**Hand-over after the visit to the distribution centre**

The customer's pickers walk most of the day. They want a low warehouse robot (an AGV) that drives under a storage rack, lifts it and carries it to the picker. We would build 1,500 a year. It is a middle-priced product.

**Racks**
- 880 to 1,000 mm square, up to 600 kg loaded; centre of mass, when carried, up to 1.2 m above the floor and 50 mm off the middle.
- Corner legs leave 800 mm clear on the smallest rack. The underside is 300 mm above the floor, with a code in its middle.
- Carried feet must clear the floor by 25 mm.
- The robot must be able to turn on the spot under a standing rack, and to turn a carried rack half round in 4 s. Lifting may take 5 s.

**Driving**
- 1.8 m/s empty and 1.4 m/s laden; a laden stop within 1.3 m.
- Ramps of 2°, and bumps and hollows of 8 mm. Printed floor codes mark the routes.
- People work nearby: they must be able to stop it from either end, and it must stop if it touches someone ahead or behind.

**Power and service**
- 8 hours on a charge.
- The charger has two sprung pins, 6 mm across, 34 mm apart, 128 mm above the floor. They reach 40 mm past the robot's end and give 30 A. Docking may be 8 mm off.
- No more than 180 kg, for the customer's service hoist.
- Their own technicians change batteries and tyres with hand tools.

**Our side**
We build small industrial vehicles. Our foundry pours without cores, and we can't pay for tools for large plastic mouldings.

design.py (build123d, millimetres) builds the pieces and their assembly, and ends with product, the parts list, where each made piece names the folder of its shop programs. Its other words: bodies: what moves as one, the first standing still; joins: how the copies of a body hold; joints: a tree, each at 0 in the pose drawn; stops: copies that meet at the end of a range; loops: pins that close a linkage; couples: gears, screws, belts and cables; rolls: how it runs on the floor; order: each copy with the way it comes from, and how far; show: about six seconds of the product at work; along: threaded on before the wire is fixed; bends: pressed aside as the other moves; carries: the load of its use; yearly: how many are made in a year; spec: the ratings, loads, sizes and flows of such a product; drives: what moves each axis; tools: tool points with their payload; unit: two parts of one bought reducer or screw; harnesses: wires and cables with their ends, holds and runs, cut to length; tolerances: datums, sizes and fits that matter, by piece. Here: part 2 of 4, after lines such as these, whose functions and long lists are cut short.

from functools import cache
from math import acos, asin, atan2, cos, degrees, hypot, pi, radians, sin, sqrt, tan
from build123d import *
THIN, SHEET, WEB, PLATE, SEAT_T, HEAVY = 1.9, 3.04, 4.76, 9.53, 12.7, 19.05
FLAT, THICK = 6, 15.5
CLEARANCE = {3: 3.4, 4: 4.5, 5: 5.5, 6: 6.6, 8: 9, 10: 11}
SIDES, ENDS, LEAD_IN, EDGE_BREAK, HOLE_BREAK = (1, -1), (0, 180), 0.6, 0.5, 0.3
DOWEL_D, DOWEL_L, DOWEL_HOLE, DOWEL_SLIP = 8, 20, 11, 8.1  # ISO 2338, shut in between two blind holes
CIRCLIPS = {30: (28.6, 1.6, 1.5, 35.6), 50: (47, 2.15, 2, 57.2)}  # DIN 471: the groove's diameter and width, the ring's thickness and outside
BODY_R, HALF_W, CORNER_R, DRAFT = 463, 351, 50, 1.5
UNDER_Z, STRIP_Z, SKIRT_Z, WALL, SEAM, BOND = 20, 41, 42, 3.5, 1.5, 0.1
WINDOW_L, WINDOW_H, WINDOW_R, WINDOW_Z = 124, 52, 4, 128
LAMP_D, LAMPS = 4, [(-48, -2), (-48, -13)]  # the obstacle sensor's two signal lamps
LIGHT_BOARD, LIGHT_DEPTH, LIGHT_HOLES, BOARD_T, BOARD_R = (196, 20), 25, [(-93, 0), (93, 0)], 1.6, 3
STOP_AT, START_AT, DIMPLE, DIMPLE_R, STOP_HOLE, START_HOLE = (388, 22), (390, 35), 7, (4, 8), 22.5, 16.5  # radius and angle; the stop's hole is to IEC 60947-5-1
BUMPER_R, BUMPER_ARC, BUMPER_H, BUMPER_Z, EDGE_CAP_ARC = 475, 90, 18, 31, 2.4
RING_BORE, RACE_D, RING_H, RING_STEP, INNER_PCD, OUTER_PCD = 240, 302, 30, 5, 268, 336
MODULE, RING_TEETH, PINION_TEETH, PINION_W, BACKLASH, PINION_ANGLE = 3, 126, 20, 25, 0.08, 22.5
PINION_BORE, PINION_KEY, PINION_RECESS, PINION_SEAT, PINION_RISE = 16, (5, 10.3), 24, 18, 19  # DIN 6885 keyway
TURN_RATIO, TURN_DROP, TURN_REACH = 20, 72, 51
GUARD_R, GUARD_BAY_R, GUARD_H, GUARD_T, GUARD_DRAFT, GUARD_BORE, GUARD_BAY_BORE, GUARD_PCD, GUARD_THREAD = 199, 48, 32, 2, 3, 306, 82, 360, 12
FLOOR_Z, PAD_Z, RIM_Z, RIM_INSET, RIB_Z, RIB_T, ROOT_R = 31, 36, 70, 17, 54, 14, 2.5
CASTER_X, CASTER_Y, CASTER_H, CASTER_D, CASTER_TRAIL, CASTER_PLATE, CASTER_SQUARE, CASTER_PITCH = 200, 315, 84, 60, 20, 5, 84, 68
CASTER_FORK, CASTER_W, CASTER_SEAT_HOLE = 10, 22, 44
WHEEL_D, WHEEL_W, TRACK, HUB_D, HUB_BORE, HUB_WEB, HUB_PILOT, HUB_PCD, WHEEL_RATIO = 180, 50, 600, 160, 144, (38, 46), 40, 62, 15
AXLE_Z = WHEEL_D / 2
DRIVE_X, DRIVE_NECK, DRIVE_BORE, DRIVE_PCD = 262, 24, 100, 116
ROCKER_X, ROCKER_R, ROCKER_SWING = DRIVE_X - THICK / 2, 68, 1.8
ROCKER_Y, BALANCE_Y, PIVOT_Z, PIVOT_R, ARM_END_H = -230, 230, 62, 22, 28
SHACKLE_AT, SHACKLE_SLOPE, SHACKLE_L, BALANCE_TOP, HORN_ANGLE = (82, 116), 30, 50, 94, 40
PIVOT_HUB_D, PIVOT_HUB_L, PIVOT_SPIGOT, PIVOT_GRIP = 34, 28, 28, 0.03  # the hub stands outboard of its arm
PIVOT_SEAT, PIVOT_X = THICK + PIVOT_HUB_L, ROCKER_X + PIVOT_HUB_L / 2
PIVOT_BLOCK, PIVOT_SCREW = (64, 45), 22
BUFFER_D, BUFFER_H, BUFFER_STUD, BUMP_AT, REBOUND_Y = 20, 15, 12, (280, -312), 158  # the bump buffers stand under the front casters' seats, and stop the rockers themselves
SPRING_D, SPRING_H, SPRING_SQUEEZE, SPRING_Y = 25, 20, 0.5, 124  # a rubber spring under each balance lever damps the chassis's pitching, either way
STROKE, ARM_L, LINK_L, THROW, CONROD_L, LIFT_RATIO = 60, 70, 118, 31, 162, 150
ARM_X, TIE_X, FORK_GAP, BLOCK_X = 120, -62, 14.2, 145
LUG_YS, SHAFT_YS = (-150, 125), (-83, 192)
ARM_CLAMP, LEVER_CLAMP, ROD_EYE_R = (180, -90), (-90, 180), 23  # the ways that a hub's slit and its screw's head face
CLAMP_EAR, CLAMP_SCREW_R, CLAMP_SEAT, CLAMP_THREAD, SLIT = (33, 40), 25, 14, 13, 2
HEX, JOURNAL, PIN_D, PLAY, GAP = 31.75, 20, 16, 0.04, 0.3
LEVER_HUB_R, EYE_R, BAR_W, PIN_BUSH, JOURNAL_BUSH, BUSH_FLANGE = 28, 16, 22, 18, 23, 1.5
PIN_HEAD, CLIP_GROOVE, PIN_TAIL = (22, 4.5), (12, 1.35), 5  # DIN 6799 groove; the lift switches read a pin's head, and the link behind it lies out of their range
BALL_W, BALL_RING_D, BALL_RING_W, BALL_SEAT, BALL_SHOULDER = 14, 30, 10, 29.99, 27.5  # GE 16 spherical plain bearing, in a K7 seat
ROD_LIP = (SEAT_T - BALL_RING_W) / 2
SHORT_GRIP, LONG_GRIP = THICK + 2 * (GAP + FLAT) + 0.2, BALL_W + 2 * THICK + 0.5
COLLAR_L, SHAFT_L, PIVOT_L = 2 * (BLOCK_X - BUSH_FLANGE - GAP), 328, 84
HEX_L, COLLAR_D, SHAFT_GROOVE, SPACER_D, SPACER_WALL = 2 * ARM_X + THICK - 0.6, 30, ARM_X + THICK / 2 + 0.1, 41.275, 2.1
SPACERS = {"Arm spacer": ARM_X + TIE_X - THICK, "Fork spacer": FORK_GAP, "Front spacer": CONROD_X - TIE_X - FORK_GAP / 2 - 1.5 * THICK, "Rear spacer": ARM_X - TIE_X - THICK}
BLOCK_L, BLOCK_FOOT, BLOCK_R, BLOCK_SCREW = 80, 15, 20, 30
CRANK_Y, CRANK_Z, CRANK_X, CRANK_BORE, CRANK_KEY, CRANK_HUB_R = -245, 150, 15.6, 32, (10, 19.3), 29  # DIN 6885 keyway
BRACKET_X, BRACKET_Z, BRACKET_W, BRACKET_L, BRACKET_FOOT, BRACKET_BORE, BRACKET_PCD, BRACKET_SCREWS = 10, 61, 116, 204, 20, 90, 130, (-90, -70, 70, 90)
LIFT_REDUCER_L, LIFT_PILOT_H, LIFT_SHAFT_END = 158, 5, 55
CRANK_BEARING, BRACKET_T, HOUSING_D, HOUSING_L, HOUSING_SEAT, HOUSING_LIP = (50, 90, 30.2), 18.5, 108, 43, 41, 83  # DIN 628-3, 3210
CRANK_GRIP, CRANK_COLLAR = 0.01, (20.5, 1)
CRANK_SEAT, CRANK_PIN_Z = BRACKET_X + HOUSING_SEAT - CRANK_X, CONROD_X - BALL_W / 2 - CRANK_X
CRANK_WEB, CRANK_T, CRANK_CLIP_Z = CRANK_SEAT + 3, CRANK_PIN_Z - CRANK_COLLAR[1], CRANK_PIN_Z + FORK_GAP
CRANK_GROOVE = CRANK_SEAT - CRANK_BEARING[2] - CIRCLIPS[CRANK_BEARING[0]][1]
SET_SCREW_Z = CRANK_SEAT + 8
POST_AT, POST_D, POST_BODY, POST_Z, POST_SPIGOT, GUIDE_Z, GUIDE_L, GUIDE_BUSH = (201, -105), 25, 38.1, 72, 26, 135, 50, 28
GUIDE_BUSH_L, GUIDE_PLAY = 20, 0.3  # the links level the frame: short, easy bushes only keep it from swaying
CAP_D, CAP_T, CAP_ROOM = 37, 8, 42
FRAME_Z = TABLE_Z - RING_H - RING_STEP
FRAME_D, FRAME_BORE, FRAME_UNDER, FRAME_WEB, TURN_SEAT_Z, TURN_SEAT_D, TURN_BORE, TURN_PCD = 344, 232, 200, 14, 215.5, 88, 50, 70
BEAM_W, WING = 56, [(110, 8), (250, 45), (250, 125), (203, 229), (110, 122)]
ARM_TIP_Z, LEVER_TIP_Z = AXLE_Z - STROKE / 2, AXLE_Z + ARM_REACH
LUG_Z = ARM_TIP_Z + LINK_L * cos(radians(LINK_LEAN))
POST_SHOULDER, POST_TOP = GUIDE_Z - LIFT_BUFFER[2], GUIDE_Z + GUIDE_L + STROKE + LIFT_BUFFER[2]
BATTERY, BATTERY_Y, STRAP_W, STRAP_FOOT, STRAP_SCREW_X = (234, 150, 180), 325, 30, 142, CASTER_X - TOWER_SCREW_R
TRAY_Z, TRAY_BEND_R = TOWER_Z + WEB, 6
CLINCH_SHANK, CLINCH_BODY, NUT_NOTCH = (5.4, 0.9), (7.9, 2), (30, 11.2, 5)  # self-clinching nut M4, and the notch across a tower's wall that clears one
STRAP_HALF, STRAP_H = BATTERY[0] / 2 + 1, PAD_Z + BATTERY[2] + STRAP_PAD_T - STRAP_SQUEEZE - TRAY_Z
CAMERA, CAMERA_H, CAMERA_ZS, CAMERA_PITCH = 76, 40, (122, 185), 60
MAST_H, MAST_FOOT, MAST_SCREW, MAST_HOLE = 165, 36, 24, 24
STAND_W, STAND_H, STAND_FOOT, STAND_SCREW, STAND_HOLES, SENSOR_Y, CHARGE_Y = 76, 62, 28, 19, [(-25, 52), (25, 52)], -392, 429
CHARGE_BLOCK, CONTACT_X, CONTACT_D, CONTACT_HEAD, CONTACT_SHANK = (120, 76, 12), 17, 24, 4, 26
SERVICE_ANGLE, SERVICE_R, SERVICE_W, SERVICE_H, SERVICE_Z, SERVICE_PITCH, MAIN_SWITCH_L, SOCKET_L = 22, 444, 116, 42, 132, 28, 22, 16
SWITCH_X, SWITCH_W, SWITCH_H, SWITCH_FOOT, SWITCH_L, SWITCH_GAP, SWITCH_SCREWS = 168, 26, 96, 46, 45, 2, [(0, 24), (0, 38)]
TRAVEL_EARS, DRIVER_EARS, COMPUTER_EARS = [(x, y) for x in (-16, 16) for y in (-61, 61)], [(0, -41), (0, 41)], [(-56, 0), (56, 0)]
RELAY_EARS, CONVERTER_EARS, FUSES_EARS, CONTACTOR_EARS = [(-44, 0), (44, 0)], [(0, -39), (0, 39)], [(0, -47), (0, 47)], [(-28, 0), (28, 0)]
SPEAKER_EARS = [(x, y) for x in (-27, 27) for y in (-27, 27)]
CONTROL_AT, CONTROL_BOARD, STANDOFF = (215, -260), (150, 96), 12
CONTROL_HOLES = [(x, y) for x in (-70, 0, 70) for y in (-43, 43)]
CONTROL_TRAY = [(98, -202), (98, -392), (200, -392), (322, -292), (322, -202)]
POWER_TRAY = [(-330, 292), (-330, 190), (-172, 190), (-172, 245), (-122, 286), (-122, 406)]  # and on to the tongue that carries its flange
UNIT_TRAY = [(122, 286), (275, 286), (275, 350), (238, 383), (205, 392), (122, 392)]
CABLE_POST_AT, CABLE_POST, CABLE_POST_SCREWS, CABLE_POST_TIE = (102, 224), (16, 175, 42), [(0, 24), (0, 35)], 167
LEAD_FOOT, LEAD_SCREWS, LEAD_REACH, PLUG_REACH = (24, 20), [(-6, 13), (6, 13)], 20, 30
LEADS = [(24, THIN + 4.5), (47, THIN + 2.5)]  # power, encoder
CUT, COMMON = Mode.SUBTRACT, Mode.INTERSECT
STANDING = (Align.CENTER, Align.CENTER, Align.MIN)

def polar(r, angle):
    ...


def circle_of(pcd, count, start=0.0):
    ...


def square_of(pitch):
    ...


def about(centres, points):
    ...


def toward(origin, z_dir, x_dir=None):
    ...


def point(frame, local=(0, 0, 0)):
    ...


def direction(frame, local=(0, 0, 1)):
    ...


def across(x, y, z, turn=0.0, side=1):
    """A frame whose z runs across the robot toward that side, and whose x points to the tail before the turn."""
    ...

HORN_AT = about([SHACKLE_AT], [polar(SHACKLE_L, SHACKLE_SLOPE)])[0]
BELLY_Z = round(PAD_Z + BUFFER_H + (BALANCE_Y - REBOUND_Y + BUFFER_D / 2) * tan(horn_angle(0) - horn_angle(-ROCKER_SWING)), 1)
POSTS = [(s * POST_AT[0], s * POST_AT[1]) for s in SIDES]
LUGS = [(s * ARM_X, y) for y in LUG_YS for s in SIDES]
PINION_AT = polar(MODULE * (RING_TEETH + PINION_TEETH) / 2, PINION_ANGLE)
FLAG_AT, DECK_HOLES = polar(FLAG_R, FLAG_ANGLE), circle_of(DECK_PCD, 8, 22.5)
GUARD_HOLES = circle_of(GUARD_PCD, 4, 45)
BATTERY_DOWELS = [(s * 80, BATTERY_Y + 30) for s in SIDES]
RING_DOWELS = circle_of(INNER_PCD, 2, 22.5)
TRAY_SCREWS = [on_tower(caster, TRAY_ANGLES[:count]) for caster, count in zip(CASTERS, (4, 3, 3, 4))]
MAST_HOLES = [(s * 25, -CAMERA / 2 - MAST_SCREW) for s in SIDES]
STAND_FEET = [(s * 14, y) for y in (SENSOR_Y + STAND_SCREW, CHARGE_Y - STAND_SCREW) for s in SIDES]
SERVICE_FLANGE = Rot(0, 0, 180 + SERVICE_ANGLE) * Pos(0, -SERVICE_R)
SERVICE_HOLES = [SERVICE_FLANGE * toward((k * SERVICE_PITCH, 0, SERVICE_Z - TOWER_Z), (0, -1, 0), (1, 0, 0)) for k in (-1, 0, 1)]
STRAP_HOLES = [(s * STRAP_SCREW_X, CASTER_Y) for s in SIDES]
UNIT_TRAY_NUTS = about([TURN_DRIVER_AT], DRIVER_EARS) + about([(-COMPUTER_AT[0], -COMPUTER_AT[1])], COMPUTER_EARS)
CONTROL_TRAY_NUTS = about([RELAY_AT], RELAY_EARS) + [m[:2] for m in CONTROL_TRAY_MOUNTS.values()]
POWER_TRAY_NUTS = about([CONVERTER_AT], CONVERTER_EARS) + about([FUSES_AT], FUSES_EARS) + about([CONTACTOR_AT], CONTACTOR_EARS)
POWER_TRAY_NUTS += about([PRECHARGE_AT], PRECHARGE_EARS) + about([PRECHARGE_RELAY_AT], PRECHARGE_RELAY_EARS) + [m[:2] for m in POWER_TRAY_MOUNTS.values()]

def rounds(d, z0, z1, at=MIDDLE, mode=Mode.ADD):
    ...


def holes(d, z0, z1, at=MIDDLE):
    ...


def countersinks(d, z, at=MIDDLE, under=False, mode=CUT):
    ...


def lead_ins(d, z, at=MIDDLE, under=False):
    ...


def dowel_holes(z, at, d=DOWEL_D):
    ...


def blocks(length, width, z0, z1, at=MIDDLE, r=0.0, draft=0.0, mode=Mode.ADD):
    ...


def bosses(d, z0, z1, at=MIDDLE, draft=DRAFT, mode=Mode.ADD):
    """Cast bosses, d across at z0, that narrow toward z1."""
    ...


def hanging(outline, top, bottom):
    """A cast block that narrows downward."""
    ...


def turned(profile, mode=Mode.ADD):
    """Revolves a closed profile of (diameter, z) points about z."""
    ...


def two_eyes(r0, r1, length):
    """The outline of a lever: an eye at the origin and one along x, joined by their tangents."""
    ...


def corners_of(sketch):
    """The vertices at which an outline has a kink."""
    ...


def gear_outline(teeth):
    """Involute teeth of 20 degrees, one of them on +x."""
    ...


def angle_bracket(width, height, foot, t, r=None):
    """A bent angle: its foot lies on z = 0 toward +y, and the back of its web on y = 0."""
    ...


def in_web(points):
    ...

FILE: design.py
def caster_arm(pivot_y, way):
    """The corners of an arm from under its pivot out to the caster and back, in the robot's y and z."""
    end, step, belly = way * (CASTER_Y + CASTER_SQUARE / 2), way * (CASTER_Y - CASTER_SQUARE / 2 - 10), PIVOT_Z - PIVOT_R
    return [(pivot_y + way * PIVOT_R, belly), (way * (CASTER_Y - CASTER_TRAIL), CASTER_H - ARM_END_H), (end, CASTER_H - ARM_END_H), (end, CASTER_H), (step, CASTER_H)]


ARM_BORES = {"gearbox": DRIVE_BORE, "pivot": PIVOT_SPIGOT, "shackle": PIN_BUSH}
ROCKER_BORES = {"gearbox": (0, AXLE_Z), "pivot": (ROCKER_Y, PIVOT_Z), "shackle": SHACKLE_AT}
BALANCE_BORES = {"pivot": (BALANCE_Y, PIVOT_Z), "shackle": HORN_AT}
GEARBOX_HOLES = about([ROCKER_BORES["gearbox"]], circle_of(DRIVE_PCD, 8, 22.5))


def rocker_outline():
    reach, rise = SHACKLE_AT[0], SHACKLE_AT[1] - AXLE_Z
    with BuildSketch(mode=Mode.PRIVATE) as outline:
        with Locations((0, AXLE_Z)):
            Circle(ROCKER_R)
            add(two_eyes(40, EYE_R, hypot(reach, rise)), rotation=degrees(atan2(rise, reach)))
        Polygon((0, PIVOT_Z - PIVOT_R), (0, AXLE_Z + 24), *caster_arm(ROCKER_Y, -1)[::-1], align=None)
        fillet(corners_of(outline), 4)
    return outline.sketch


def balance_outline():
    with BuildSketch(mode=Mode.PRIVATE) as outline:
        nose, tip, seat = HORN_AT[0] - EYE_R, HORN_AT[1] + EYE_R / tan(radians(HORN_ANGLE / 2)), PAD_Z + SPRING_H - SPRING_SQUEEZE
        horn = [(nose + (tip - BALANCE_TOP) * tan(radians(HORN_ANGLE)), BALANCE_TOP), (nose, tip), (nose, seat)]
        belly = [(SPRING_Y + SPRING_D / 2 + 2, seat), (REBOUND_Y - BUFFER_D / 2 - 2, BELLY_Z), (REBOUND_Y + BUFFER_D, BELLY_Z), (BALANCE_Y - PIVOT_R, PIVOT_Z - PIVOT_R)]
        Polygon(*caster_arm(BALANCE_Y, 1), (BALANCE_Y, BALANCE_TOP), *horn, *belly, align=None)
        fillet(outline.vertices().sort_by(Axis.Y)[-1], EYE_R)
        fillet(corners_of(outline), 4)
    return outline.sketch


def cut_bores(bores):
    for name, place in bores.items():
        d = ARM_BORES[name]
        holes(d, 0, THICK, [place])
        for z in (0, THICK):
            lead_ins(d, z, [place], not z)


def make_rocker():
    with BuildPart() as rocker:
        extrude(rocker_outline(), THICK, dir=(0, 0, 1))
        cut_bores(ROCKER_BORES)
        holes(CLEARANCE[8], 0, THICK, GEARBOX_HOLES)
    return rocker.part


def make_balance_lever():
    with BuildPart() as lever:
        extrude(balance_outline(), THICK, dir=(0, 0, 1))
        cut_bores(BALANCE_BORES)
    return lever.part


def caster_seat_outline():
    half, edge = CASTER_SQUARE / 2, BUMP_AT[0] - CASTER_X + BUFFER_D / 2 + 1
    with BuildSketch(mode=Mode.PRIVATE) as outline:
        Polygon((-half, -half), (edge - 21, -half), (edge, -15), (edge, 15), (edge - 21, half), (-half, half), align=None)
        fillet(outline.vertices(), (CASTER_SQUARE - CASTER_PITCH) / 2)
    return outline.sketch


def make_caster_seat():  # fillet welded across the top edge of its arm, on both sides
    with BuildPart() as seat:
        extrude(caster_seat_outline(), SEAT_T)
        holes(CASTER_SEAT_HOLE, 0, SEAT_T)
        holes(8, 0, SEAT_T, square_of(CASTER_PITCH))
    return seat.part


def make_shackle():
    return eye_bar(SHACKLE_L, FLAT, PIN_D)


def pivot_hub_profile():
    spigot = PIVOT_SPIGOT - 0.1
    return [(spigot - 1, 0), (spigot, 0.5), (spigot, THICK), (PIVOT_HUB_D, THICK), (PIVOT_HUB_D, PIVOT_SEAT)]


def make_pivot_hub():  # fillet welded to its arm all round, and then reamed
    with BuildPart() as hub:
        turned(solid_of(pivot_hub_profile()))
        holes(JOURNAL, 0, PIVOT_SEAT)
        lead_ins(JOURNAL, PIVOT_SEAT)
    return hub.part


def pivot_profile():
    run, tight, end = JOURNAL - PLAY, JOURNAL + PIVOT_GRIP, PIVOT_L / 2
    half = [(tight, PIVOT_SEAT / 2 - 1), (run, PIVOT_SEAT / 2), (run, end - 1), (run - 2, end)]
    return [(d, -z) for d, z in half[::-1]] + half


def solid_of(profile):
    return [(0, profile[0][1]), *profile, (0, profile[-1][1])]


def make_rocker_pivot():
    with BuildPart() as pin:
        turned(solid_of(pivot_profile()))
    return pin.part


def make_post_cap():
    with BuildPart() as cap:
        rounds(CAP_D, 0, CAP_T)
        chamfer(cap.edges().sort_by(Axis.Z)[-1], 1)
        holes(CLEARANCE[8], 0, CAP_T)
        countersinks(17.92, CAP_T)  # ISO 10642 M8
    return cap.part


def block_outline(stock=0.0):
    drop = AXLE_Z - PAD_Z
    with BuildSketch(mode=Mode.PRIVATE) as outline:
        Circle(BLOCK_R)
        Rectangle(2 * BLOCK_R, drop, align=(Align.CENTER, Align.MAX))
        with Locations((0, BLOCK_FOOT - drop)):
            Rectangle(BLOCK_L, BLOCK_FOOT + stock, align=(Align.CENTER, Align.MAX))
        fillet(outline.vertices().group_by(Axis.Y)[1], 3)
    return outline.sketch


def pivot_block_outline(stock=0.0):
    with BuildSketch(mode=Mode.PRIVATE) as outline:
        with Locations((0, PAD_Z - PIVOT_Z - stock)):
            Rectangle(PIVOT_BLOCK[0], PIVOT_BLOCK[1] + stock, align=(Align.CENTER, Align.MIN))
        fillet(outline.vertices().group_by(Axis.Y)[-1], 3)
    return outline.sketch


def bush_block(outline, drop, screw, foot):
    """A block for a flanged bush, so far above its foot, with a dowel and two screws."""
    with BuildPart(mode=Mode.PRIVATE) as block:
        extrude(outline, HEAVY)
        holes(JOURNAL_BUSH, 0, HEAVY)
        lead_ins(JOURNAL_BUSH, 0, under=True)
        holes(CLEARANCE[8], 0, foot, [toward((s * screw, -drop, HEAVY / 2), (0, 1, 0)) for s in SIDES])
        dowel_holes(0, [toward((0, -drop, HEAVY / 2), (0, -1, 0))], DOWEL_SLIP)
    return block.part


def make_bearing_block():
    return bush_block(block_outline(), AXLE_Z - PAD_Z, BLOCK_SCREW, BLOCK_FOOT)


def make_pivot_block():
    return bush_block(pivot_block_outline(), PIVOT_Z - PAD_Z, PIVOT_SCREW, PIVOT_BLOCK[1])


# Lift

def shaft_end_profile():
    journal = JOURNAL - PLAY
    return [(HEX + 3, HEX_L / 2), (COLLAR_D, HEX_L / 2), (COLLAR_D, COLLAR_L / 2 - 0.5), (COLLAR_D - 1, COLLAR_L / 2), (journal, COLLAR_L / 2), (journal, SHAFT_L / 2 - 1), (journal - 2, SHAFT_L / 2)]


def cut_groove(size, z):
    """The groove for a circlip on a shaft of that size, from z up."""
    floor, width = CIRCLIPS[size][:2]
    turned([(floor, z), (size + 1, z), (size + 1, z + width), (floor, z + width)], CUT)


def make_lift_shaft():
    half = [(HEX + 7, HEX_L / 2 - 2), *shaft_end_profile()]
    with BuildPart() as shaft:
        with BuildSketch():
            RegularPolygon(HEX / 2, 6, major_radius=False)
        extrude(amount=SHAFT_L / 2, both=True)
        turned(solid_of([(d, -z) for d, z in half[::-1]] + half), COMMON)
        cut_groove(COLLAR_D, SHAFT_GROOVE)
        cut_groove(COLLAR_D, -SHAFT_GROOVE - CIRCLIPS[COLLAR_D][1])
    return shaft.part


def spacer(name):
    with BuildPart(mode=Mode.PRIVATE) as tube:
        rounds(SPACER_D, 0, SPACERS[name])
        holes(SPACER_D - 2 * SPACER_WALL, 0, SPACERS[name])
    return tube.part


def make_arm_spacer():
    return spacer("Arm spacer")


def make_fork_spacer():
    return spacer("Fork spacer")


def make_front_spacer():
    return spacer("Front spacer")


def make_rear_spacer():
    return spacer("Rear spacer")


def lever_outline(slit):
    with BuildSketch(mode=Mode.PRIVATE) as outline:
        add(two_eyes(LEVER_HUB_R, EYE_R, ARM_L))
        with Locations(Rot(0, 0, slit)):
            Rectangle(*CLAMP_EAR, align=(Align.MIN, Align.CENTER))
        fillet(corners_of(outline), 2)
    return outline.sketch


def clamp_screw(slit, head):
    """The frame of a hub's clamp screw, in the middle of the slit."""
    return toward((*polar(CLAMP_SCREW_R, slit), THICK / 2), (*polar(1, head), 0))


def hex_lever(slit, head):
    """A lever whose slit hub is drawn shut on four flats of the hexagon shaft."""
    screw = [clamp_screw(slit, head)]
    with BuildPart(mode=Mode.PRIVATE) as lever:
        extrude(lever_outline(slit), THICK)
        with BuildSketch():
            RegularPolygon(HEX / 2 + 0.03, 6, major_radius=False, rotation=slit + 30)
            with Locations(Rot(0, 0, slit)):
                Rectangle(CLAMP_EAR[0], SLIT, align=(Align.MIN, Align.CENTER))
        extrude(amount=THICK, mode=CUT)
        holes(PIN_BUSH, 0, THICK, [(ARM_L, 0)])
        lead_ins(PIN_BUSH, THICK, [(ARM_L, 0)])
        holes(11, CLAMP_SEAT, LEVER_HUB_R, screw)
        holes(CLEARANCE[6], 0, CLAMP_SEAT, screw)
        holes(6, -CLAMP_THREAD, 0, screw)
    return lever.part


def make_lift_arm():
    return hex_lever(*ARM_CLAMP)


def make_drive_lever():
    return hex_lever(*LEVER_CLAMP)


def bar_outline(length, eye_r=EYE_R):
    with BuildSketch(mode=Mode.PRIVATE) as outline:
        with Locations((0, 0), (length, 0)):
            Circle(eye_r)
        Rectangle(length, BAR_W, align=(Align.MIN, Align.CENTER))
        fillet(outline.vertices().filter_by(lambda v: abs(v.Y) > 1), 20)
    return outline.sketch


def eye_bar(length, t, bore):
    with BuildPart(mode=Mode.PRIVATE) as bar:
        extrude(bar_outline(length), t)
        holes(bore, 0, t, [(0, 0), (length, 0)])
        for z in (0, t):
            lead_ins(bore, z, [(0, 0), (length, 0)], not z)
    return bar.part


def make_lift_link():
    return eye_bar(LINK_L, FLAT, PIN_D)


def make_tie_bar():
    return eye_bar(SHAFT_YS[1] - SHAFT_YS[0], FLAT, PIN_D)


def make_connecting_rod():
    eyes = [(0, 0), (CONROD_L, 0)]
    with BuildPart() as rod:
        extrude(bar_outline(CONROD_L, ROD_EYE_R), SEAT_T)
        holes(BALL_SHOULDER, 0, SEAT_T, eyes)
        holes(BALL_SEAT, ROD_LIP, SEAT_T, eyes)
        lead_ins(BALL_SEAT, SEAT_T, eyes)
    return rod.part


def pin_profile(grip, groove=True):
    d, (head_d, head_t), (groove_d, groove_w) = PIN_D - PLAY, PIN_HEAD, CLIP_GROOVE
    notch = [(d, grip), (groove_d, grip), (groove_d, grip + groove_w), (d, grip + groove_w)] if groove else []
    return [(head_d, -head_t), (head_d, 0), (d, 0), *notch, (d, grip + PIN_TAIL - 1), (d - 2, grip + PIN_TAIL)]


def make_link_pin():
    with BuildPart() as pin:
        turned(solid_of(pin_profile(SHORT_GRIP)))
    return pin.part


def make_rod_pin():
    with BuildPart() as pin:
        turned(solid_of(pin_profile(LONG_GRIP)))
    return pin.part


def crank_outline():
    return Rot(0, 0, 180) * two_eyes(CRANK_HUB_R, EYE_R + 1, THROW)


def make_crank():  # journal, web and pin are one piece
    pin, (groove_d, groove_w) = [(-THROW, 0)], CLIP_GROOVE
    with BuildPart() as crank:
        rounds(CRANK_BEARING[0] + CRANK_GRIP, 0, CRANK_SEAT)
        rounds(2 * CRANK_HUB_R - 1, CRANK_SEAT, CRANK_WEB)
        extrude(Pos(0, 0, CRANK_WEB) * crank_outline(), CRANK_T - CRANK_WEB)
        rounds(CRANK_COLLAR[0], CRANK_T, CRANK_PIN_Z, pin)
        rounds(PIN_D + CRANK_GRIP, CRANK_PIN_Z, CRANK_CLIP_Z, pin)
        rounds(groove_d, CRANK_CLIP_Z, CRANK_CLIP_Z + groove_w, pin)
        rounds(PIN_D - PLAY, CRANK_CLIP_Z + groove_w, CRANK_CLIP_Z + PIN_TAIL, pin)
        ends = crank.edges().sort_by(Axis.Z)
        chamfer([ends[0], ends[-1]], LEAD_IN)
        holes(CRANK_BORE, 0, CRANK_T)
        blocks(CRANK_KEY[1], CRANK_KEY[0], 0, CRANK_T, [(CRANK_KEY[1] / 2, 0)], mode=CUT)
        lead_ins(CRANK_BORE, 0, under=True)
        holes(6, 0, CRANK_HUB_R + 1, [toward((0, 0, SET_SCREW_Z), (1, 0, 0))])
        cut_groove(CRANK_BEARING[0], CRANK_GROOVE)
    return crank.part


def bracket_casting(stock=0.0):
    """The reducer's bracket as cast, with so much stock on its back, its housing and its foot. It parts at its back."""
    drop, spare = CRANK_Z - BRACKET_Z, stock or 1
    with BuildPart(mode=Mode.PRIVATE) as casting:
        with BuildSketch(Plane.XY.offset(-stock)) as outline:
            with Locations((0, -drop)):
                Rectangle(BRACKET_W, drop + BRACKET_W / 2, align=(Align.CENTER, Align.MIN))
            with Locations((0, BRACKET_FOOT / 2 - drop)):
                Rectangle(BRACKET_L, BRACKET_FOOT + 2 * spare)
            fillet(outline.vertices().group_by(Axis.Y)[-1], 12)
            fillet(outline.vertices().group_by(Axis.Y)[1].sort_by(Axis.X)[1:3], 3)
        extrude(amount=BRACKET_T + stock, taper=DRAFT)
        bosses(HOUSING_D, BRACKET_T, HOUSING_L + stock)
        fillet(casting.edges().filter_by(GeomType.CIRCLE).filter_by(lambda e: e.is_closed).sort_by(Axis.Z)[0], 3)
        bosses(HOUSING_LIP - 6, -stock, HOUSING_L + stock, draft=-DRAFT, mode=CUT)
    return casting.part


def make_reducer_bracket():
    sole = BRACKET_Z - CRANK_Z
    with BuildPart() as bracket:
        add(bracket_casting())
        blocks(2 * BRACKET_L, 10, 0, BRACKET_T, [(0, sole - 5)], mode=CUT)
        blocks(60, 20, 0, BRACKET_T, [(s * (BRACKET_W / 2 + 30), sole + BRACKET_FOOT + 10) for s in SIDES], 4, mode=CUT)  # the screws' seats
        holes(HOUSING_LIP, 0, HOUSING_L)
        holes(BRACKET_BORE, 0, HOUSING_SEAT)
        lead_ins(BRACKET_BORE, 0, under=True)
        holes(8, 0, BRACKET_T, circle_of(BRACKET_PCD, 4, 45))
        holes(CLEARANCE[10], 0, BRACKET_FOOT, [toward((x, sole, HEAVY / 2), (0, 1, 0)) for x in BRACKET_SCREWS])
    return bracket.part


def post_profile():
    spigot, slide, shoulder, top = POST_D - 0.02, POST_D - GUIDE_PLAY, POST_SHOULDER - POST_Z, POST_TOP - POST_Z
    return [(spigot - 2, -POST_SPIGOT), (spigot, 1 - POST_SPIGOT), (spigot, 0), (POST_BODY - 1, 0), (POST_BODY, 0.5),
            (POST_BODY, shoulder - 0.5), (POST_BODY - 1, shoulder), (slide, shoulder), (slide, top - 1), (slide - 2, top)]


def make_guide_post():
    with BuildPart() as post:
        turned(solid_of(post_profile()))
        holes(10, -POST_SPIGOT, 0)
        holes(8, POST_TOP - POST_Z - 22, POST_TOP - POST_Z)
    return post.part


def frame_casting(stock=0.0):
    """The lift frame as cast, with so much stock on the faces that are milled. It parts at its top."""
    top, web = FRAME_Z, FRAME_Z - FRAME_WEB
    with BuildPart(mode=Mode.PRIVATE) as lug:
        with BuildSketch(Plane.YZ):
            with Locations(Pos(0, FRAME_UNDER) * Rot(0, 0, -90)):
                add(two_eyes(24, 19, FRAME_UNDER - LUG_Z))
        extrude(amount=THICK, both=True)
        blocks(THICK + 3 * stock, 60, FRAME_UNDER + 1, GUIDE_Z, draft=DRAFT if stock else 0, mode=COMMON)
    with BuildPart(mode=Mode.PRIVATE) as casting:
        with BuildSketch(mode=Mode.PRIVATE) as plan:
            Circle(FRAME_D / 2)
            with Locations(*[(s * ARM_X, sum(LUG_YS) / 2) for s in SIDES]):
                RectangleRounded(BEAM_W, LUG_YS[1] - LUG_YS[0] + BEAM_W, 12)
            for post in POSTS:
                SlotCenterPoint((post[0] * 0.7, post[1] * 0.7), post, 68)
            fillet(corners_of(plan), 6)
        hanging(plan.sketch, top, FRAME_UNDER)
        with Locations(*LUGS):
            add(lug.part)
        bosses(58, FRAME_UNDER + 1, GUIDE_Z - stock, POSTS)
        fillet(casting.edges().filter_by(GeomType.CIRCLE).filter_by(lambda e: e.is_closed and abs(e.arc_center.Z - FRAME_UNDER) < 0.1), 3)
        with BuildSketch(mode=Mode.PRIVATE) as wing:
            Polygon(*WING, align=None)
            fillet(wing.vertices(), 14)
        hanging(wing.sketch, top, web)
        bosses(FRAME_BORE, top, GUIDE_Z, draft=-DRAFT, mode=CUT)
        if stock:
            extrude(casting.faces().sort_by(Axis.Z)[-1], stock)
    return casting.part


def make_lift_frame():
    with BuildPart() as frame:
        add(frame_casting())
        holes(PIN_BUSH, -THICK, THICK, [across(x, y, LUG_Z) for x, y in LUGS])
        lead_ins(PIN_BUSH, THICK / 2, [across(x, y, LUG_Z, 0, -s) for (x, y), s in zip(LUGS, SIDES * 2)])
        holes(GUIDE_BUSH, GUIDE_Z, FRAME_Z, POSTS)
        holes(CAP_ROOM, GUIDE_Z + GUIDE_L, FRAME_Z, POSTS)
        holes(8, FRAME_UNDER - 15, FRAME_Z, circle_of(INNER_PCD, 8) + [FLAG_AT])
        dowel_holes(FRAME_Z, RING_DOWELS)
        holes(4, FRAME_Z - GUARD_THREAD, FRAME_Z, GUARD_HOLES)
        holes(TURN_SEAT_D, FRAME_UNDER, TURN_SEAT_Z, [PINION_AT])
        holes(TURN_BORE, FRAME_UNDER, FRAME_Z, [PINION_AT])
        lead_ins(TURN_BORE, TURN_SEAT_Z, [PINION_AT], under=True)
        lead_ins(GUIDE_BUSH, GUIDE_Z, POSTS, under=True)
        holes(CLEARANCE[5], FRAME_UNDER, FRAME_Z, about([PINION_AT], circle_of(TURN_PCD, 4, 45)))
    return frame.part


def make_pinion():
    with BuildPart() as pinion:
        extrude(gear_outline(PINION_TEETH), PINION_W, dir=(0, 0, 1))
        holes(PINION_BORE, 0, PINION_W)
        holes(PINION_RECESS, PINION_SEAT, PINION_W)
        blocks(PINION_KEY[1], PINION_KEY[0], 0, PINION_W, [(PINION_KEY[1] / 2, 0)], mode=CUT)
    return pinion.part


# Brackets, trays, contacts and boards

def make_camera_mast():
    with BuildPart() as mast:
        angle_bracket(CAMERA, MAST_H, MAST_FOOT, WEB)
        holes(CLEARANCE[5], 0, WEB, [(x, MAST_SCREW) for x, _ in MAST_HOLES])
        holes(CLEARANCE[5], 0, WEB, in_web([(s * CAMERA_PITCH / 2, z - PAD_Z) for z in CAMERA_ZS for s in SIDES]))
        holes(MAST_HOLE, 0, WEB, in_web([(0, z - PAD_Z) for z in CAMERA_ZS]))
    return mast.part

def make_end_bracket():
    with BuildPart() as bracket:
        angle_bracket(STAND_W, STAND_H, STAND_FOOT, SHEET)
        holes(CLEARANCE[5], 0, SHEET, [(x, STAND_SCREW) for x, _ in STAND_FEET[:2]])
        holes(CLEARANCE[5], 0, SHEET, in_web(STAND_HOLES))
    return bracket.part


def make_switch_bracket():
    with BuildPart() as bracket:
        angle_bracket(SWITCH_W, SWITCH_H, SWITCH_FOOT, SHEET)
        holes(CLEARANCE[5], 0, SHEET, SWITCH_SCREWS)
        holes(8, 0, SHEET, in_web([(0, ARM_TIP_Z - PAD_Z + lift) for lift in (0, STROKE)]))
    return bracket.part


def make_cable_post():
    with BuildPart() as post:
        angle_bracket(*CABLE_POST, WEB)
        holes(CLEARANCE[5], 0, WEB, CABLE_POST_SCREWS)
        holes(4, 0, WEB, in_web([(0, CABLE_POST_TIE)]))
    return post.part


def lead_arm(reach):
    """An arm across both leads of a motor, with a headed finger along each."""
    with BuildSketch(mode=Mode.PRIVATE) as arm:
        with Locations((0, reach - 3)):
            Rectangle(LEADS[1][0] + 5.5, 8, align=(Align.MIN, Align.MAX))
        with Locations(*[(x, reach) for x, _ in LEADS]):
            Rectangle(6, 6)
            with Locations((0, 4)):
                RectangleRounded(11, 3, 1)
    return arm.sketch


def lead_bracket(reach):
    with BuildPart(mode=Mode.PRIVATE) as bracket:
        angle_bracket(LEAD_FOOT[0], reach - 3, LEAD_FOOT[1], THIN)
        extrude(Plane.XZ * lead_arm(reach), THIN, dir=(0, 1, 0))
        holes(CLEARANCE[4], 0, THIN, LEAD_SCREWS)
    return bracket.part


def make_lead_bracket():
    return lead_bracket(LEAD_REACH)


def make_plug_bracket():
    return lead_bracket(PLUG_REACH)


def make_battery_strap():
    half, top = STRAP_HALF, STRAP_H
    with BuildPart() as strap:
        with BuildSketch(Plane.XZ) as section:
            Polygon((0, top), (half, top), (half, 0), (STRAP_FOOT, 0), (STRAP_FOOT, THIN), (half + THIN, THIN), (half + THIN, top + THIN), (0, top + THIN), align=None)
            for corner, r in (((half, top), THIN), ((half + THIN, THIN), THIN), ((half, 0), 2 * THIN), ((half + THIN, top + THIN), 2 * THIN)):
                fillet(section.vertices().sort_by_distance((*corner, 0))[0], r)
            mirror(about=Plane.YZ)
        extrude(amount=STRAP_W / 2, both=True)
        holes(CLEARANCE[6], 0, THIN, [(x, 0) for x, _ in STRAP_HOLES])
    return strap.part


def tray_outline(corners):
    with BuildSketch(mode=Mode.PRIVATE) as outline:
        Polygon(*corners, align=None)
        fillet(outline.vertices(), 6)
    return outline.sketch


def power_tray_outline():
    """It ends in a tongue, where the bend of its flange begins."""
    tongue = [(SERVICE_FLANGE * Pos(s * SERVICE_W / 2, TRAY_BEND_R + WEB + back)).position for s, back in ((-1, 4), (-1, 0), (1, 0), (1, 4))]
    with BuildSketch(mode=Mode.PRIVATE) as outline:
        Polygon(*POWER_TRAY, *tongue, align=None)
        fillet([outline.vertices().sort_by_distance(corner)[0] for corner in POWER_TRAY], 6)
    return outline.sketch


def add_tray(outline, screws, nuts):
    extrude(outline, WEB, dir=(0, 0, 1))
    holes(CLEARANCE[5], 0, WEB, screws)
    countersinks(11.2, WEB, screws)  # ISO 10642 M5
    holes(CLINCH_SHANK[0], 0, WEB, nuts)


def make_control_tray():
    with BuildPart() as tray:
        add_tray(tray_outline(CONTROL_TRAY), TRAY_SCREWS[0], CONTROL_TRAY_NUTS)
        holes(4.2, 0, WEB, about([CONTROL_AT], CONTROL_HOLES))
    return tray.part


def make_unit_tray():  # one carries the turn driver, and one, turned round, the computer
    with BuildPart() as tray:
        add_tray(tray_outline(UNIT_TRAY), TRAY_SCREWS[2], UNIT_TRAY_NUTS)
        holes(CLEARANCE[5], 0, WEB, STRAP_HOLES[:1])
    return tray.part


def make_power_tray():  # its flange stands behind the tail's second window
    with BuildPart(mode=Mode.PRIVATE) as flange:
        angle_bracket(SERVICE_W, SERVICE_H, TRAY_BEND_R + WEB + 2, WEB, TRAY_BEND_R)
    with BuildPart() as tray:
        add_tray(power_tray_outline(), TRAY_SCREWS[3], POWER_TRAY_NUTS)
        add(SERVICE_FLANGE * flange.part)
        holes(START_HOLE, -WEB, 0, SERVICE_HOLES)
        holes(CLEARANCE[5], 0, WEB, STRAP_HOLES[1:])
    return tray.part


def make_charge_block():
    length, height, t = CHARGE_BLOCK
    with BuildPart() as block:
        blocks(length, height, 0, t, [(0, WINDOW_Z - PAD_Z - 12)], 6)
        holes(CLEARANCE[6], 0, t, [(s * CONTACT_X, WINDOW_Z - PAD_Z) for s in SIDES])
        holes(5, 0, t, STAND_HOLES)
    return block.part


def contact_profile():
    return [(CONTACT_D, -CONTACT_HEAD), (CONTACT_D, 0), (6, 0), (6, CONTACT_SHANK - 0.8), (4.4, CONTACT_SHANK)]


def make_charge_contact():
    with BuildPart() as contact:
        turned(solid_of(contact_profile()))
    return contact.part


def make_control_board():
    with BuildPart() as board:
        blocks(*CONTROL_BOARD, 0, BOARD_T, r=BOARD_R)
        holes(3.2, 0, BOARD_T, CONTROL_HOLES)
    return board.part


def make_light_board():
    with BuildPart() as board:
        blocks(*LIGHT_BOARD, 0, BOARD_T, r=BOARD_R)
        holes(3.2, 0, BOARD_T, LIGHT_HOLES)
    return board.part



X, Y, Z, NX, NY, NZ = (1, 0, 0), (0, 1, 0), (0, 0, 1), (-1, 0, 0), (0, -1, 0), (0, 0, -1)
# Servo motors: frame, length, pilot, bolt circle, shaft, rotor diameter, rotor length, where the leads' bracket stands
MOTOR_80, MOTOR_60 = (80, 150, 70, 90, 19, 44, 60, -92), (60, 134, 50, 70, 14, 32, 48, -41)
MOTOR_KEY = {19: 6, 14: 5}  # DIN 6885 keys, by shaft
BUSH_GRIP = 0.04  # a wrapped bush is so much larger than its H7 seat
MOTOR_FLANGE, GLAND_L, EAR_T, SHROUD, STOP_L, START_L = 10, 7, 3.5, 2, 40, 28
PLUGS = {"SB50": (35.5, 16, 15), "XT90": (21, 10, 10), "XT60": (15.5, 8.2, 8), "Mega-Fit 2x3": (18.4, 13, 11), "RJ45": (13.5, 13, 13),
         "Micro-Fit 2x1": (3.9, 6.9, 6), "Micro-Fit 2x2": (6.9, 6.9, 6), "Micro-Fit 2x3": (9.9, 6.9, 6), "Micro-Fit 2x4": (12.9, 6.9, 6),
         "pluggable 3.81 2": (8.4, 11, 6), "pluggable 3.81 4": (16, 11, 6), "pluggable 3.81 5": (20, 11, 6), "pluggable 3.81 6": (23.6, 11, 6), "pluggable 3.81 8": (31.3, 11, 6)}
PLUG_SEATS = {"Travel driver": {" 1": toward((25, 5, 28), X, Z), " 2": toward((-25, -7, 28), NX, Z)}, "Turn driver": {"": toward((33, 21, 40), X, NY)}}


def lead_seat(frame, z):
    return toward((frame / 2, -LEADS[0][1], z), X, NZ)


def motor_sockets(driver):
    return {name + channel: (kind, tuple(point(seat, at)), tuple(direction(seat)), tuple(direction(seat, X)))
            for channel, seat in PLUG_SEATS[driver].items() for name, kind, at in zip(("motor", "encoder"), ("Mega-Fit 2x3", "Micro-Fit 2x4"), LEADS)}


# Sockets of the units: plug, place, the way out, the way along the row
SOCKETS = {
    "Battery": {"power": ("SB50", (-117, -48, 160), NX, Y), "aux": ("Micro-Fit 2x2", (-117, 55, 131), NX, Y), "charge": ("XT90", (117, 45, 135), X, Z),
                "bms": ("Micro-Fit 2x3", (60, -75, 135), NY, X), "bus": ("Micro-Fit 2x2", (117, 14, 165), X, Y), "switch": ("Micro-Fit 2x1", (-80, 75, 135), Y, X)},
    "Travel driver": {"supply": ("XT90", (-10, 30, 90), Z, X), "bus": ("Micro-Fit 2x2", (6, -16, 90), Z, X),
                      "enable": ("pluggable 3.81 6", (0, -40, 90), Z, X), "enable out": ("pluggable 3.81 6", (10, 46, 90), Z, X),
                      "release": ("Micro-Fit 2x3", (-14, 47, 90), Z, X), **motor_sockets("Travel driver")},
    "Lift driver": {"supply": ("XT60", (16, -24, 46), Z, X), "resistor": ("pluggable 3.81 2", (-8, -24, 46), Z, X),
                    "enable": ("pluggable 3.81 6", (14, -4, 46), Z, X), "bus": ("Micro-Fit 2x2", (-12, -4, 46), Z, X),
                    "motor": ("Mega-Fit 2x3", (6, 22, 46), Z, X), "encoder": ("Micro-Fit 2x4", (-22, 22, 46), Z, X)},
    "Turn driver": {"supply": ("XT60", (-20, -35, 22), NY, X), "bus": ("Micro-Fit 2x2", (-6, 5, 46), Z, X), "home": ("Micro-Fit 2x3", (18, 22, 46), Z, X),
                    "enable": ("pluggable 3.81 6", (-10, -20, 46), Z, X), **motor_sockets("Turn driver")},
    "Navigation computer": {"camera 1": ("RJ45", (50, 22, 24), X, Y), "camera 2": ("RJ45", (50, 0, 24), X, Y), "link": ("Micro-Fit 2x2", (50, -22, 24), X, Y)},
    "Safety relay": {"stops": ("pluggable 3.81 4", (20, -10, 40), Z, X), "field": ("pluggable 3.81 8", (-19, 13, 40), Z, X),
                     "edge": ("pluggable 3.81 2", (-26, -10, 40), Z, X), "control": ("pluggable 3.81 5", (14, 13, 40), Z, X),
                     "travel": ("pluggable 3.81 6", (-38, 0, 31), NX, Y), "lift": ("pluggable 3.81 6", (-38, 0, 15), NX, Y)},
    "Fuse block": {"travel": ("XT90", (8, -32, 30), Z, X), "lift": ("XT60", (8, -16, 30), Z, X), "turn": ("XT60", (8, -1, 30), Z, X),
                   "precharge": ("Micro-Fit 2x1", (0, 13, 30), Z, X)},
    "Converter": {"in": ("Micro-Fit 2x1", (0, 22, 36), Z, X), "out": ("Micro-Fit 2x2", (0, -22, 36), Z, X)},
    "Precharge relay": {"coil": ("Micro-Fit 2x2", (4.5, 17, 16), Y, X), "contact": ("Micro-Fit 2x1", (-6, 17, 16), Y, X)},
    "Camera": {"net": ("RJ45", (0, -CAMERA / 2, 0), NY, X)},
}
FUSE_STUDS, FUSE_STUD_Z, CONTACTOR_STUDS, CONTACTOR_STUD_Z = [(-13, 29), (13, 29)], 33, [(-11, 0), (11, 0)], 53
SENSOR_LEAD, SPEAKER_LEAD, COIL_LEAD, RESISTOR_LEAD, PRECHARGE_LEAD = (20, 0, 112), (0, 16, 20), (0, -21, 14), (8, 33, 18), (0, 0, 16)


def add_sockets(unit):
    for kind, at, out, row in SOCKETS[unit].values():
        length, width, depth = PLUGS[kind]
        with Locations(toward(at, out, row)):
            Box(length + 3, width + 3, SHROUD, align=STANDING)
            with Locations((0, 0, SHROUD - depth)):
                Box(length + 0.6, width + 0.6, depth, align=STANDING, mode=CUT)
                Box(0.6 * length, 0.25 * width, depth - 1, align=STANDING)  # contacts


def add_case(size, base, ears):
    blocks(*base, 0, EAR_T, r=3)
    blocks(*size[:2], EAR_T, size[2], r=3)
    holes(CLEARANCE[4], 0, EAR_T, ears)


def add_studs(places, z):
    rounds(11, z - 3, z, places)
    rounds(5, z, z + 8, places)
    rounds(8.5, z + 1.6, z + 5.6, places)


def make_screw(standard, d, length):
    head, height = {"ISO4762": ({3: 5.5, 4: 7, 5: 8.5, 6: 10, 8: 13, 10: 16}.get(d), d), "ISO7380": ({3: 5.7, 4: 7.6, 5: 9.5, 6: 10.5}.get(d), 0.55 * d),
                    "ISO10642": (2.24 * d, 0), "ISO4026": (d, 0), "TAPPING": (5.5, 2.4)}[standard]
    top = {"ISO4762": [(d, 0), (head, 0), (head, height)], "ISO7380": [(d, 0), (head, 0), (head, 0.15 * height), (0.8 * head, 0.6 * height), (0.8 * d, height)],
           "ISO10642": [(d, -0.62 * d), (head, 0)], "ISO4026": [(d, 0)], "TAPPING": [(d, 0), (head, 0), (head, 1.4), (3.6, height)]}[standard]
    with BuildPart() as screw:
        turned(solid_of([(d - 1, -length), (d, 0.5 - length), *top]))
        with BuildSketch(Plane.XY.offset(height)):
            RegularPolygon(0.3 * d, 6, major_radius=False)
        extrude(amount=-0.4 * d, mode=CUT)
    return screw.part


def make_nut(d, flats, height):
    with BuildPart() as nut:
        with BuildSketch():
            RegularPolygon(flats / 2, 6, major_radius=False)
        extrude(amount=height)
        holes(d, 0, height)
    return nut.part


def make_clinch_nut():
    with BuildPart() as nut:
        rounds(CLINCH_BODY[0], 0, CLINCH_BODY[1])
        rounds(CLINCH_SHANK[0], -CLINCH_SHANK[1], 0)
        holes(4, -CLINCH_SHANK[1], CLINCH_BODY[1])
    return nut.part


def make_sleeve(bore, d, length, flange=0.0):
    with BuildPart() as sleeve:
        rounds(d, 0, length)
        if flange:
            rounds(flange, -BUSH_FLANGE, 0)
        if bore:
            holes(bore, -BUSH_FLANGE, length)
    return sleeve.part


def make_buffer(d, height):
    with BuildPart() as buffer:
        rounds(d, 0, height)
        rounds(6, -BUFFER_STUD, 0)
    return buffer.part


def make_circlip(size):
    floor, width, t, edge = CIRCLIPS[size]
    with BuildPart() as clip:
        rounds(edge, (width - t) / 2, (width + t) / 2)
        holes(floor, 0, width)
        blocks(size, size / 6, 0, width, [(-size / 2, 0)], mode=CUT)
    return clip.part


def make_clip():
    with BuildPart() as clip:
        rounds(23, 0, 1.3)
        holes(CLIP_GROOVE[0], 0, 1.3)
        blocks(12, 10.4, 0, 1.3, [(6, 0)], mode=CUT)
    return clip.part


def make_motor_stator(frame, length, pilot, pcd, shaft, rotor_d, rotor_l, seat_z):
    with BuildPart() as stator:
        blocks(frame, frame, -MOTOR_FLANGE, 0, r=7)
        rounds(pilot - 0.03, 0, 3)
        with BuildSketch() as section:
            Rectangle(frame, frame)
            chamfer(section.vertices(), 0.3 * frame)
        extrude(amount=22 - length)
        rounds(frame - 4, -length, 22 - length)  # encoder cap
        seat = lead_seat(frame, seat_z)
        for at, d in zip(LEADS, (15, 11)):
            rounds(d, -5, GLAND_L, [seat * Pos(at)])
        holes(4, -8, 0, [seat * Pos(at) for at in LEAD_SCREWS])
        turned(solid_of([(15.1, 24 - length), (15.1, -20.1 - rotor_l), (rotor_d + 1, -20.1 - rotor_l), (rotor_d + 1, -19.9), (shaft + 0.1, -19.9), (shaft + 0.1, 3)]), CUT)
        holes(CLEARANCE[5], -MOTOR_FLANGE, 0, circle_of(pcd, 4, 45))
    return stator.part


def make_motor_rotor(frame, length, pilot, pcd, shaft, rotor_d, rotor_l, seat_z):
    with BuildPart() as rotor:
        rounds(15, 25 - length, -20)
        rounds(rotor_d, -20 - rotor_l, -20)
        rounds(shaft, -20, 30)
        blocks(MOTOR_KEY[shaft], MOTOR_KEY[shaft], 7, 29, [(shaft / 2 - 0.5, 0)])
    return rotor.part


def make_reducer_input(shaft):
    with BuildPart() as sun:
        rounds(shaft + 9, 5, 32.8)
        holes(shaft, 5, 30)
        blocks(MOTOR_KEY[shaft] + 0.4, MOTOR_KEY[shaft], 5, 30, [(shaft / 2 - 0.5, 0)], mode=CUT)
    return sun.part


def cut_motor_seat(frame, motor):
    pilot, pcd, shaft = motor[2:5]
    holes(pilot, 0, 3.5, [frame])
    holes(shaft + 9.1, 0, 33, [frame])
    holes(5, 0, 13, [frame * Pos(p) for p in circle_of(pcd, 4, 45)])


def make_hub_gearbox_case():
    with BuildPart() as case:
        rounds(DRIVE_BORE - 0.05, -DRIVE_NECK, 0)
        rounds(134, 0, 10)
        rounds(112, 10, 43)
        holes(90.1, 9, 38)
        holes(76.1, 38, 43)
        holes(8, 0, 10, circle_of(DRIVE_PCD, 8, 22.5))
        cut_motor_seat(Pos(0, 0, -DRIVE_NECK), MOTOR_80)
    return case.part


HUB_FACE = TRACK / 2 - WHEEL_W / 2 + HUB_WEB[0] - DRIVE_X


def make_hub_gearbox_output():
    with BuildPart() as output:
        rounds(90, 9.1, 37.9)
        rounds(76, 37.9, 44)
        rounds(80, 44, HUB_FACE)
        rounds(HUB_PILOT - 0.03, HUB_FACE, HUB_FACE + 6)
        holes(5, HUB_FACE - 15, HUB_FACE, circle_of(HUB_PCD, 8))
    return output.part


def make_lift_reducer_case():
    with BuildPart() as case:
        rounds(BRACKET_BORE - 0.02, 0, LIFT_PILOT_H)
        blocks(115, 115, -12, 0, r=10)
        rounds(112, 30 - LIFT_REDUCER_L, -12)
        blocks(MOTOR_80[0], MOTOR_80[0], -LIFT_REDUCER_L, 30 - LIFT_REDUCER_L, r=7)
        holes(90.1, 33 - LIFT_REDUCER_L, -10)
        holes(37.1, -10, LIFT_PILOT_H)
        holes(CLEARANCE[8], -12, 0, circle_of(BRACKET_PCD, 4, 45))
        cut_motor_seat(Pos(0, 0, -LIFT_REDUCER_L), MOTOR_80)
    return case.part


def make_lift_reducer_output():
    with BuildPart() as output:
        rounds(90, 33.1 - LIFT_REDUCER_L, -10.1)
        rounds(37, -10.1, CRANK_X - BRACKET_X - 0.2)
        rounds(CRANK_BORE - 0.02, LIFT_PILOT_H, LIFT_SHAFT_END)
        blocks(8, CRANK_KEY[0] - 0.02, LIFT_SHAFT_END - 46, LIFT_SHAFT_END - 1, [(CRANK_KEY[1] - 4.3, 0)])  # DIN 6885 key 10 x 8
    return output.part


TURN_MOTOR_SEAT = toward((0, TURN_REACH, -TURN_DROP), NY, X)


def make_turn_reducer_case():
    with BuildPart() as case:
        rounds(TURN_BORE - 0.04, 0, 6)
        blocks(62, 62, -11, 0, r=5)
        rounds(58, 30 - TURN_DROP, -11)
        blocks(60, 31 + TURN_REACH, -30 - TURN_DROP, 30 - TURN_DROP, [(0, (TURN_REACH - 31) / 2)])
        chamfer(case.edges().filter_by(Axis.X).group_by(Axis.Z)[0].sort_by(Axis.Y)[0], 16)
        turned(solid_of([(36.1, -12 - TURN_DROP), (36.1, -50), (48.1, -50), (48.1, -8), (22.1, -8), (22.1, 6)]), CUT)
        holes(5, -11, 0, circle_of(TURN_PCD, 4, 45))
        cut_motor_seat(TURN_MOTOR_SEAT, MOTOR_60)
    return case.part


PINION_TOP = PINION_RISE + PINION_SEAT


def make_turn_reducer_output():
    with BuildPart() as output:
        turned(solid_of([(36, -11.9 - TURN_DROP), (36, -49.9), (48, -49.9), (48, -8.1), (22, -8.1), (22, PINION_RISE),
                         (PINION_BORE - 0.02, PINION_RISE), (PINION_BORE - 0.02, PINION_TOP - 0.5)]))
        blocks(5, PINION_KEY[0] - 0.02, PINION_RISE + 0.5, PINION_TOP - 1, [(PINION_KEY[1] - 2.8, 0)])  # DIN 6885 key 5 x 5
        holes(6, PINION_TOP - 17, PINION_TOP)
    return output.part


def make_slewing_inner_ring():
    with BuildPart() as ring:
        turned([(RING_BORE, 0), (RACE_D - 2, 0), (RACE_D - 2, 11.5), (RACE_D + 10, 17.5), (RACE_D - 2, 23.5), (RACE_D - 2, RING_H), (RING_BORE, RING_H)])
        holes(CLEARANCE[8], 0, RING_H, circle_of(INNER_PCD, 8))
        holes(15, RING_H - 9, RING_H, circle_of(INNER_PCD, 8))
        holes(8.03, 0, 12, RING_DOWELS[:1])
        with BuildSketch():  # the second dowel only clocks the ring
            SlotCenterPoint(RING_DOWELS[1], Vector(RING_DOWELS[1]) * 1.01, 8.03)
        extrude(amount=12, mode=CUT)
    return ring.part


def make_slewing_gear_ring():
    with BuildPart() as ring:
        extrude(Rot(0, 0, PINION_ANGLE) * gear_outline(RING_TEETH), RING_H, dir=Z)
        turned(solid_of([(RACE_D, 0), (RACE_D, 7.43), (RACE_D + 10.14, 12.5), (RACE_D, 17.57), (RACE_D, RING_H)]), CUT)
        holes(8, RING_H - 20, RING_H, circle_of(OUTER_PCD, 8))
    return ring.part


def make_ball_ring(outer):
    with BuildPart() as ring:
        if outer:
            Cylinder(BALL_RING_D / 2, BALL_RING_W)
            Sphere(12.53, mode=CUT)
        else:
            Sphere(12.5)
            Cylinder(BALL_RING_D / 2, BALL_W, mode=COMMON)
            Hole(PIN_D / 2)
    return ring.part


def make_crank_bearing_ring(outer):
    bore, d, width = CRANK_BEARING
    race, play = (bore + d) / 2, 0.03 * outer
    track = [(race + play, 0), (race + play, 5 - play), (race + 6 + play, 5 - play), (race + 6 + play, width - 5 + play), (race + play, width - 5 + play), (race + play, width)]
    with BuildPart() as ring:
        turned([*track, *[(d if outer else bore, z) for z in (width, 0)]])
    return ring.part


def make_caster_plate():
    under = CASTER_H - CASTER_PLATE
    with BuildPart() as plate:
        blocks(CASTER_SQUARE, CASTER_SQUARE, under, CASTER_H, r=(CASTER_SQUARE - CASTER_PITCH) / 2)
        turned(solid_of([(26, under - 19), (26, under - 15), (18, under - 15), (18, under - 6), (66, under - 6), (66, under)]))
        holes(CLEARANCE[8], under, CASTER_H, square_of(CASTER_PITCH))
    return plate.part


def make_caster_fork():
    under = CASTER_H - CASTER_PLATE
    with BuildPart() as fork:
        with BuildSketch(Plane.YZ):
            Polygon((-24, under - 14), (CASTER_TRAIL - 12, CASTER_D / 2 - 5), (CASTER_TRAIL + 13, CASTER_D / 2), (32, under - 14), align=None)
            with Locations((CASTER_TRAIL, CASTER_D / 2)):
                Circle(14)
                Circle(6.05, mode=CUT)
        extrude(amount=CASTER_FORK / 2 - 0.1, both=True)
        holes(28, under - 20, under)
        rounds(68, under - 14.95, under - 6.05)
        holes(18.1, under - 15, under)
    return fork.part


def make_caster_wheels():
    half = CASTER_FORK / 2
    with BuildPart() as wheels:
        rounds(CASTER_D, half, half + CASTER_W)
        rounds(CASTER_D, -half - CASTER_W, -half)
        fillet(wheels.edges().filter_by(GeomType.CIRCLE), 3)
        rounds(12, -half, half)
    return wheels.part


def make_battery():
    with BuildPart() as battery:
        blocks(*BATTERY[:2], 0, BATTERY[2], r=6)
        blocks(90, 22, BATTERY[2] - 14, BATTERY[2], [(0, s * 45) for s in SIDES], 6, mode=CUT)  # grips
        holes(8.3, 0, 12, [(x, y - BATTERY_Y) for x, y in BATTERY_DOWELS])
        add_sockets("Battery")
    return battery.part


def make_unit(name, size, base, ears):
    with BuildPart() as unit:
        add_case(size, base, ears)
        add_sockets(name)
        for seat in PLUG_SEATS.get(name, {}).values():
            holes(4, -8, 0, [seat * Pos(at) for at in LEAD_SCREWS])
    return unit.part


def make_resistor(size, base, ears):
    with BuildPart() as resistor:
        add_case(size, base, ears)
    return resistor.part


AERIALS = [(-35, -22), (25, -22)]


def make_navigation_computer():
    with BuildPart() as computer:
        add_case((100, 70, 40), (124, 70), COMPUTER_EARS)
        blocks(100, 3, 36, 40, [(0, y) for y in range(-8, 32, 6)], mode=CUT)
        rounds(6.35, 40, 47, AERIALS)  # SMA jacks
        add_sockets("Navigation computer")
    return computer.part


def make_aerial():
    with BuildPart() as aerial:
        turned(solid_of([(11, 0), (11, 22), (9, 24), (7, 80)]))
        holes(6.35, 0, 8)
    return aerial.part


def make_fuse_block():
    with BuildPart() as fuses:
        add_case((50, 84, 30), (50, 106), FUSES_EARS)
        add_sockets("Fuse block")
        blocks(14, 5, 30, 38, [(-14, at[1]) for _, at, _, _ in SOCKETS["Fuse block"].values()])
        add_studs(FUSE_STUDS, FUSE_STUD_Z)
    return fuses.part


def make_contactor():
    with BuildPart() as contactor:
        blocks(68, 44, 0, EAR_T, r=8)
        rounds(42, EAR_T, CONTACTOR_STUD_Z - 3)
        holes(CLEARANCE[4], 0, EAR_T, CONTACTOR_EARS)
        add_studs(CONTACTOR_STUDS, CONTACTOR_STUD_Z)
    return contactor.part


def make_camera():
    face = CAMERA_H / 2
    with BuildPart() as camera:
        blocks(CAMERA, CAMERA, -face, face, r=3)
        turned([(0, face), (30, face), (30, face + 16), (25, face + 16), (20, face + 12), (0, face + 13)])
        rounds(5, face, face + 5, circle_of(46, 12))  # lamps
        holes(3, face - 8, face, square_of(CAMERA_PITCH))
        holes(5, 0, 10, [toward((s * CAMERA_PITCH / 2, -CAMERA / 2, 0), Y) for s in SIDES])
        add_sockets("Camera")
    return camera.part


def make_obstacle_sensor():
    with BuildPart() as sensor:
        blocks(76, 24, 44, 122, [(0, -12)], 3)
        blocks(76, 50, 44, 72, [(0, -25)], 3)
        rounds(50, 72, 114, [(0, -25.5)])
        blocks(20, 22, 72, 98, [(-44, -12)], 3)
        rounds(LAMP_D, -26, -23, in_web([(x, WINDOW_Z - PAD_Z + z) for x, z in LAMPS]))
        holes(5, -12, 0, in_web(STAND_HOLES))
    return sensor.part


def make_light_pipe():
    with BuildPart() as pipe:
        turned(solid_of([(LAMP_D - 0.2, -31), (LAMP_D - 0.2, 0), (6, 0), (5, 1), (2.5, 1.6)]))
    return pipe.part


def make_speaker():
    with BuildPart() as speaker:
        blocks(68, 68, 0, EAR_T, r=6)
        turned(solid_of([(58, EAR_T), (32, 15), (32, 27)]))
        turned(solid_of([(52, 0), (20, 12)]), CUT)
        holes(CLEARANCE[4], 0, EAR_T, SPEAKER_EARS)
    return speaker.part


def make_stop_button_body():
    with BuildPart() as body:
        rounds(22, -STOP_L, 0)
        rounds(31, 0, 4)
        holes(12, -6, 4)
    return body.part


def make_stop_button_head():
    with BuildPart() as head:
        rounds(38, 8, 17)
        fillet(head.edges().sort_by(Axis.Z)[-1], 5)
        turned(solid_of([(23, 16.2), (25, 17)]), CUT)
        rounds(12, -2, 8)
    return head.part


def make_start_button():
    with BuildPart() as button:
        turned([(0, -START_L), (16, -START_L), (16, 0), (22, 0), (22, 1), (19, 2.5), (15, 2.5), (15, 1), (13.5, 1), (13.5, 3), (0, 3)])
    return button.part


def make_rotary_switch():
    with BuildPart() as switch:
        turned(solid_of([(16, -MAIN_SWITCH_L), (16, 0), (19, 0), (19, 4), (15, 4), (15, 6)]))
        blocks(5, 14, 6, 15, r=2)
    return switch.part


def make_service_socket():
    with BuildPart() as socket:
        turned(solid_of([(16, -SOCKET_L), (16, 0), (19, 0), (19, 2), (16, 2), (16, 7)]))
        holes(12.5, -3, 7)
        rounds(2, -3, 4, [(s * 3, 0) for s in SIDES])
    return socket.part


def make_safety_edge():
    back = BODY_R + SHEET + BOND
    with BuildPart() as edge:
        with BuildSketch(Plane.XZ.rotated((0, 0, -90 - BUMPER_ARC / 2))) as section:
            with Locations((back, BUMPER_Z)):
                Rectangle(BUMPER_R - back, BUMPER_H, align=(Align.MIN, Align.CENTER))
                Rectangle(2.5, 8.4, align=(Align.MIN, Align.CENTER), mode=CUT)
            fillet(section.vertices().group_by(Axis.X)[-1], 7)
        revolve(axis=Axis.Z, revolution_arc=BUMPER_ARC)
        for start in (-BUMPER_ARC / 2, BUMPER_ARC / 2 - EDGE_CAP_ARC):
            with BuildSketch(Plane.XZ.rotated((0, 0, start - 90))) as cap:
                with Locations((back, BUMPER_Z)):
                    RectangleRounded(BUMPER_R + 1 - back, BUMPER_H + 2, 2, align=(Align.MIN, Align.CENTER))
            revolve(cap.sketch, Axis.Z, EDGE_CAP_ARC)
    return edge.part
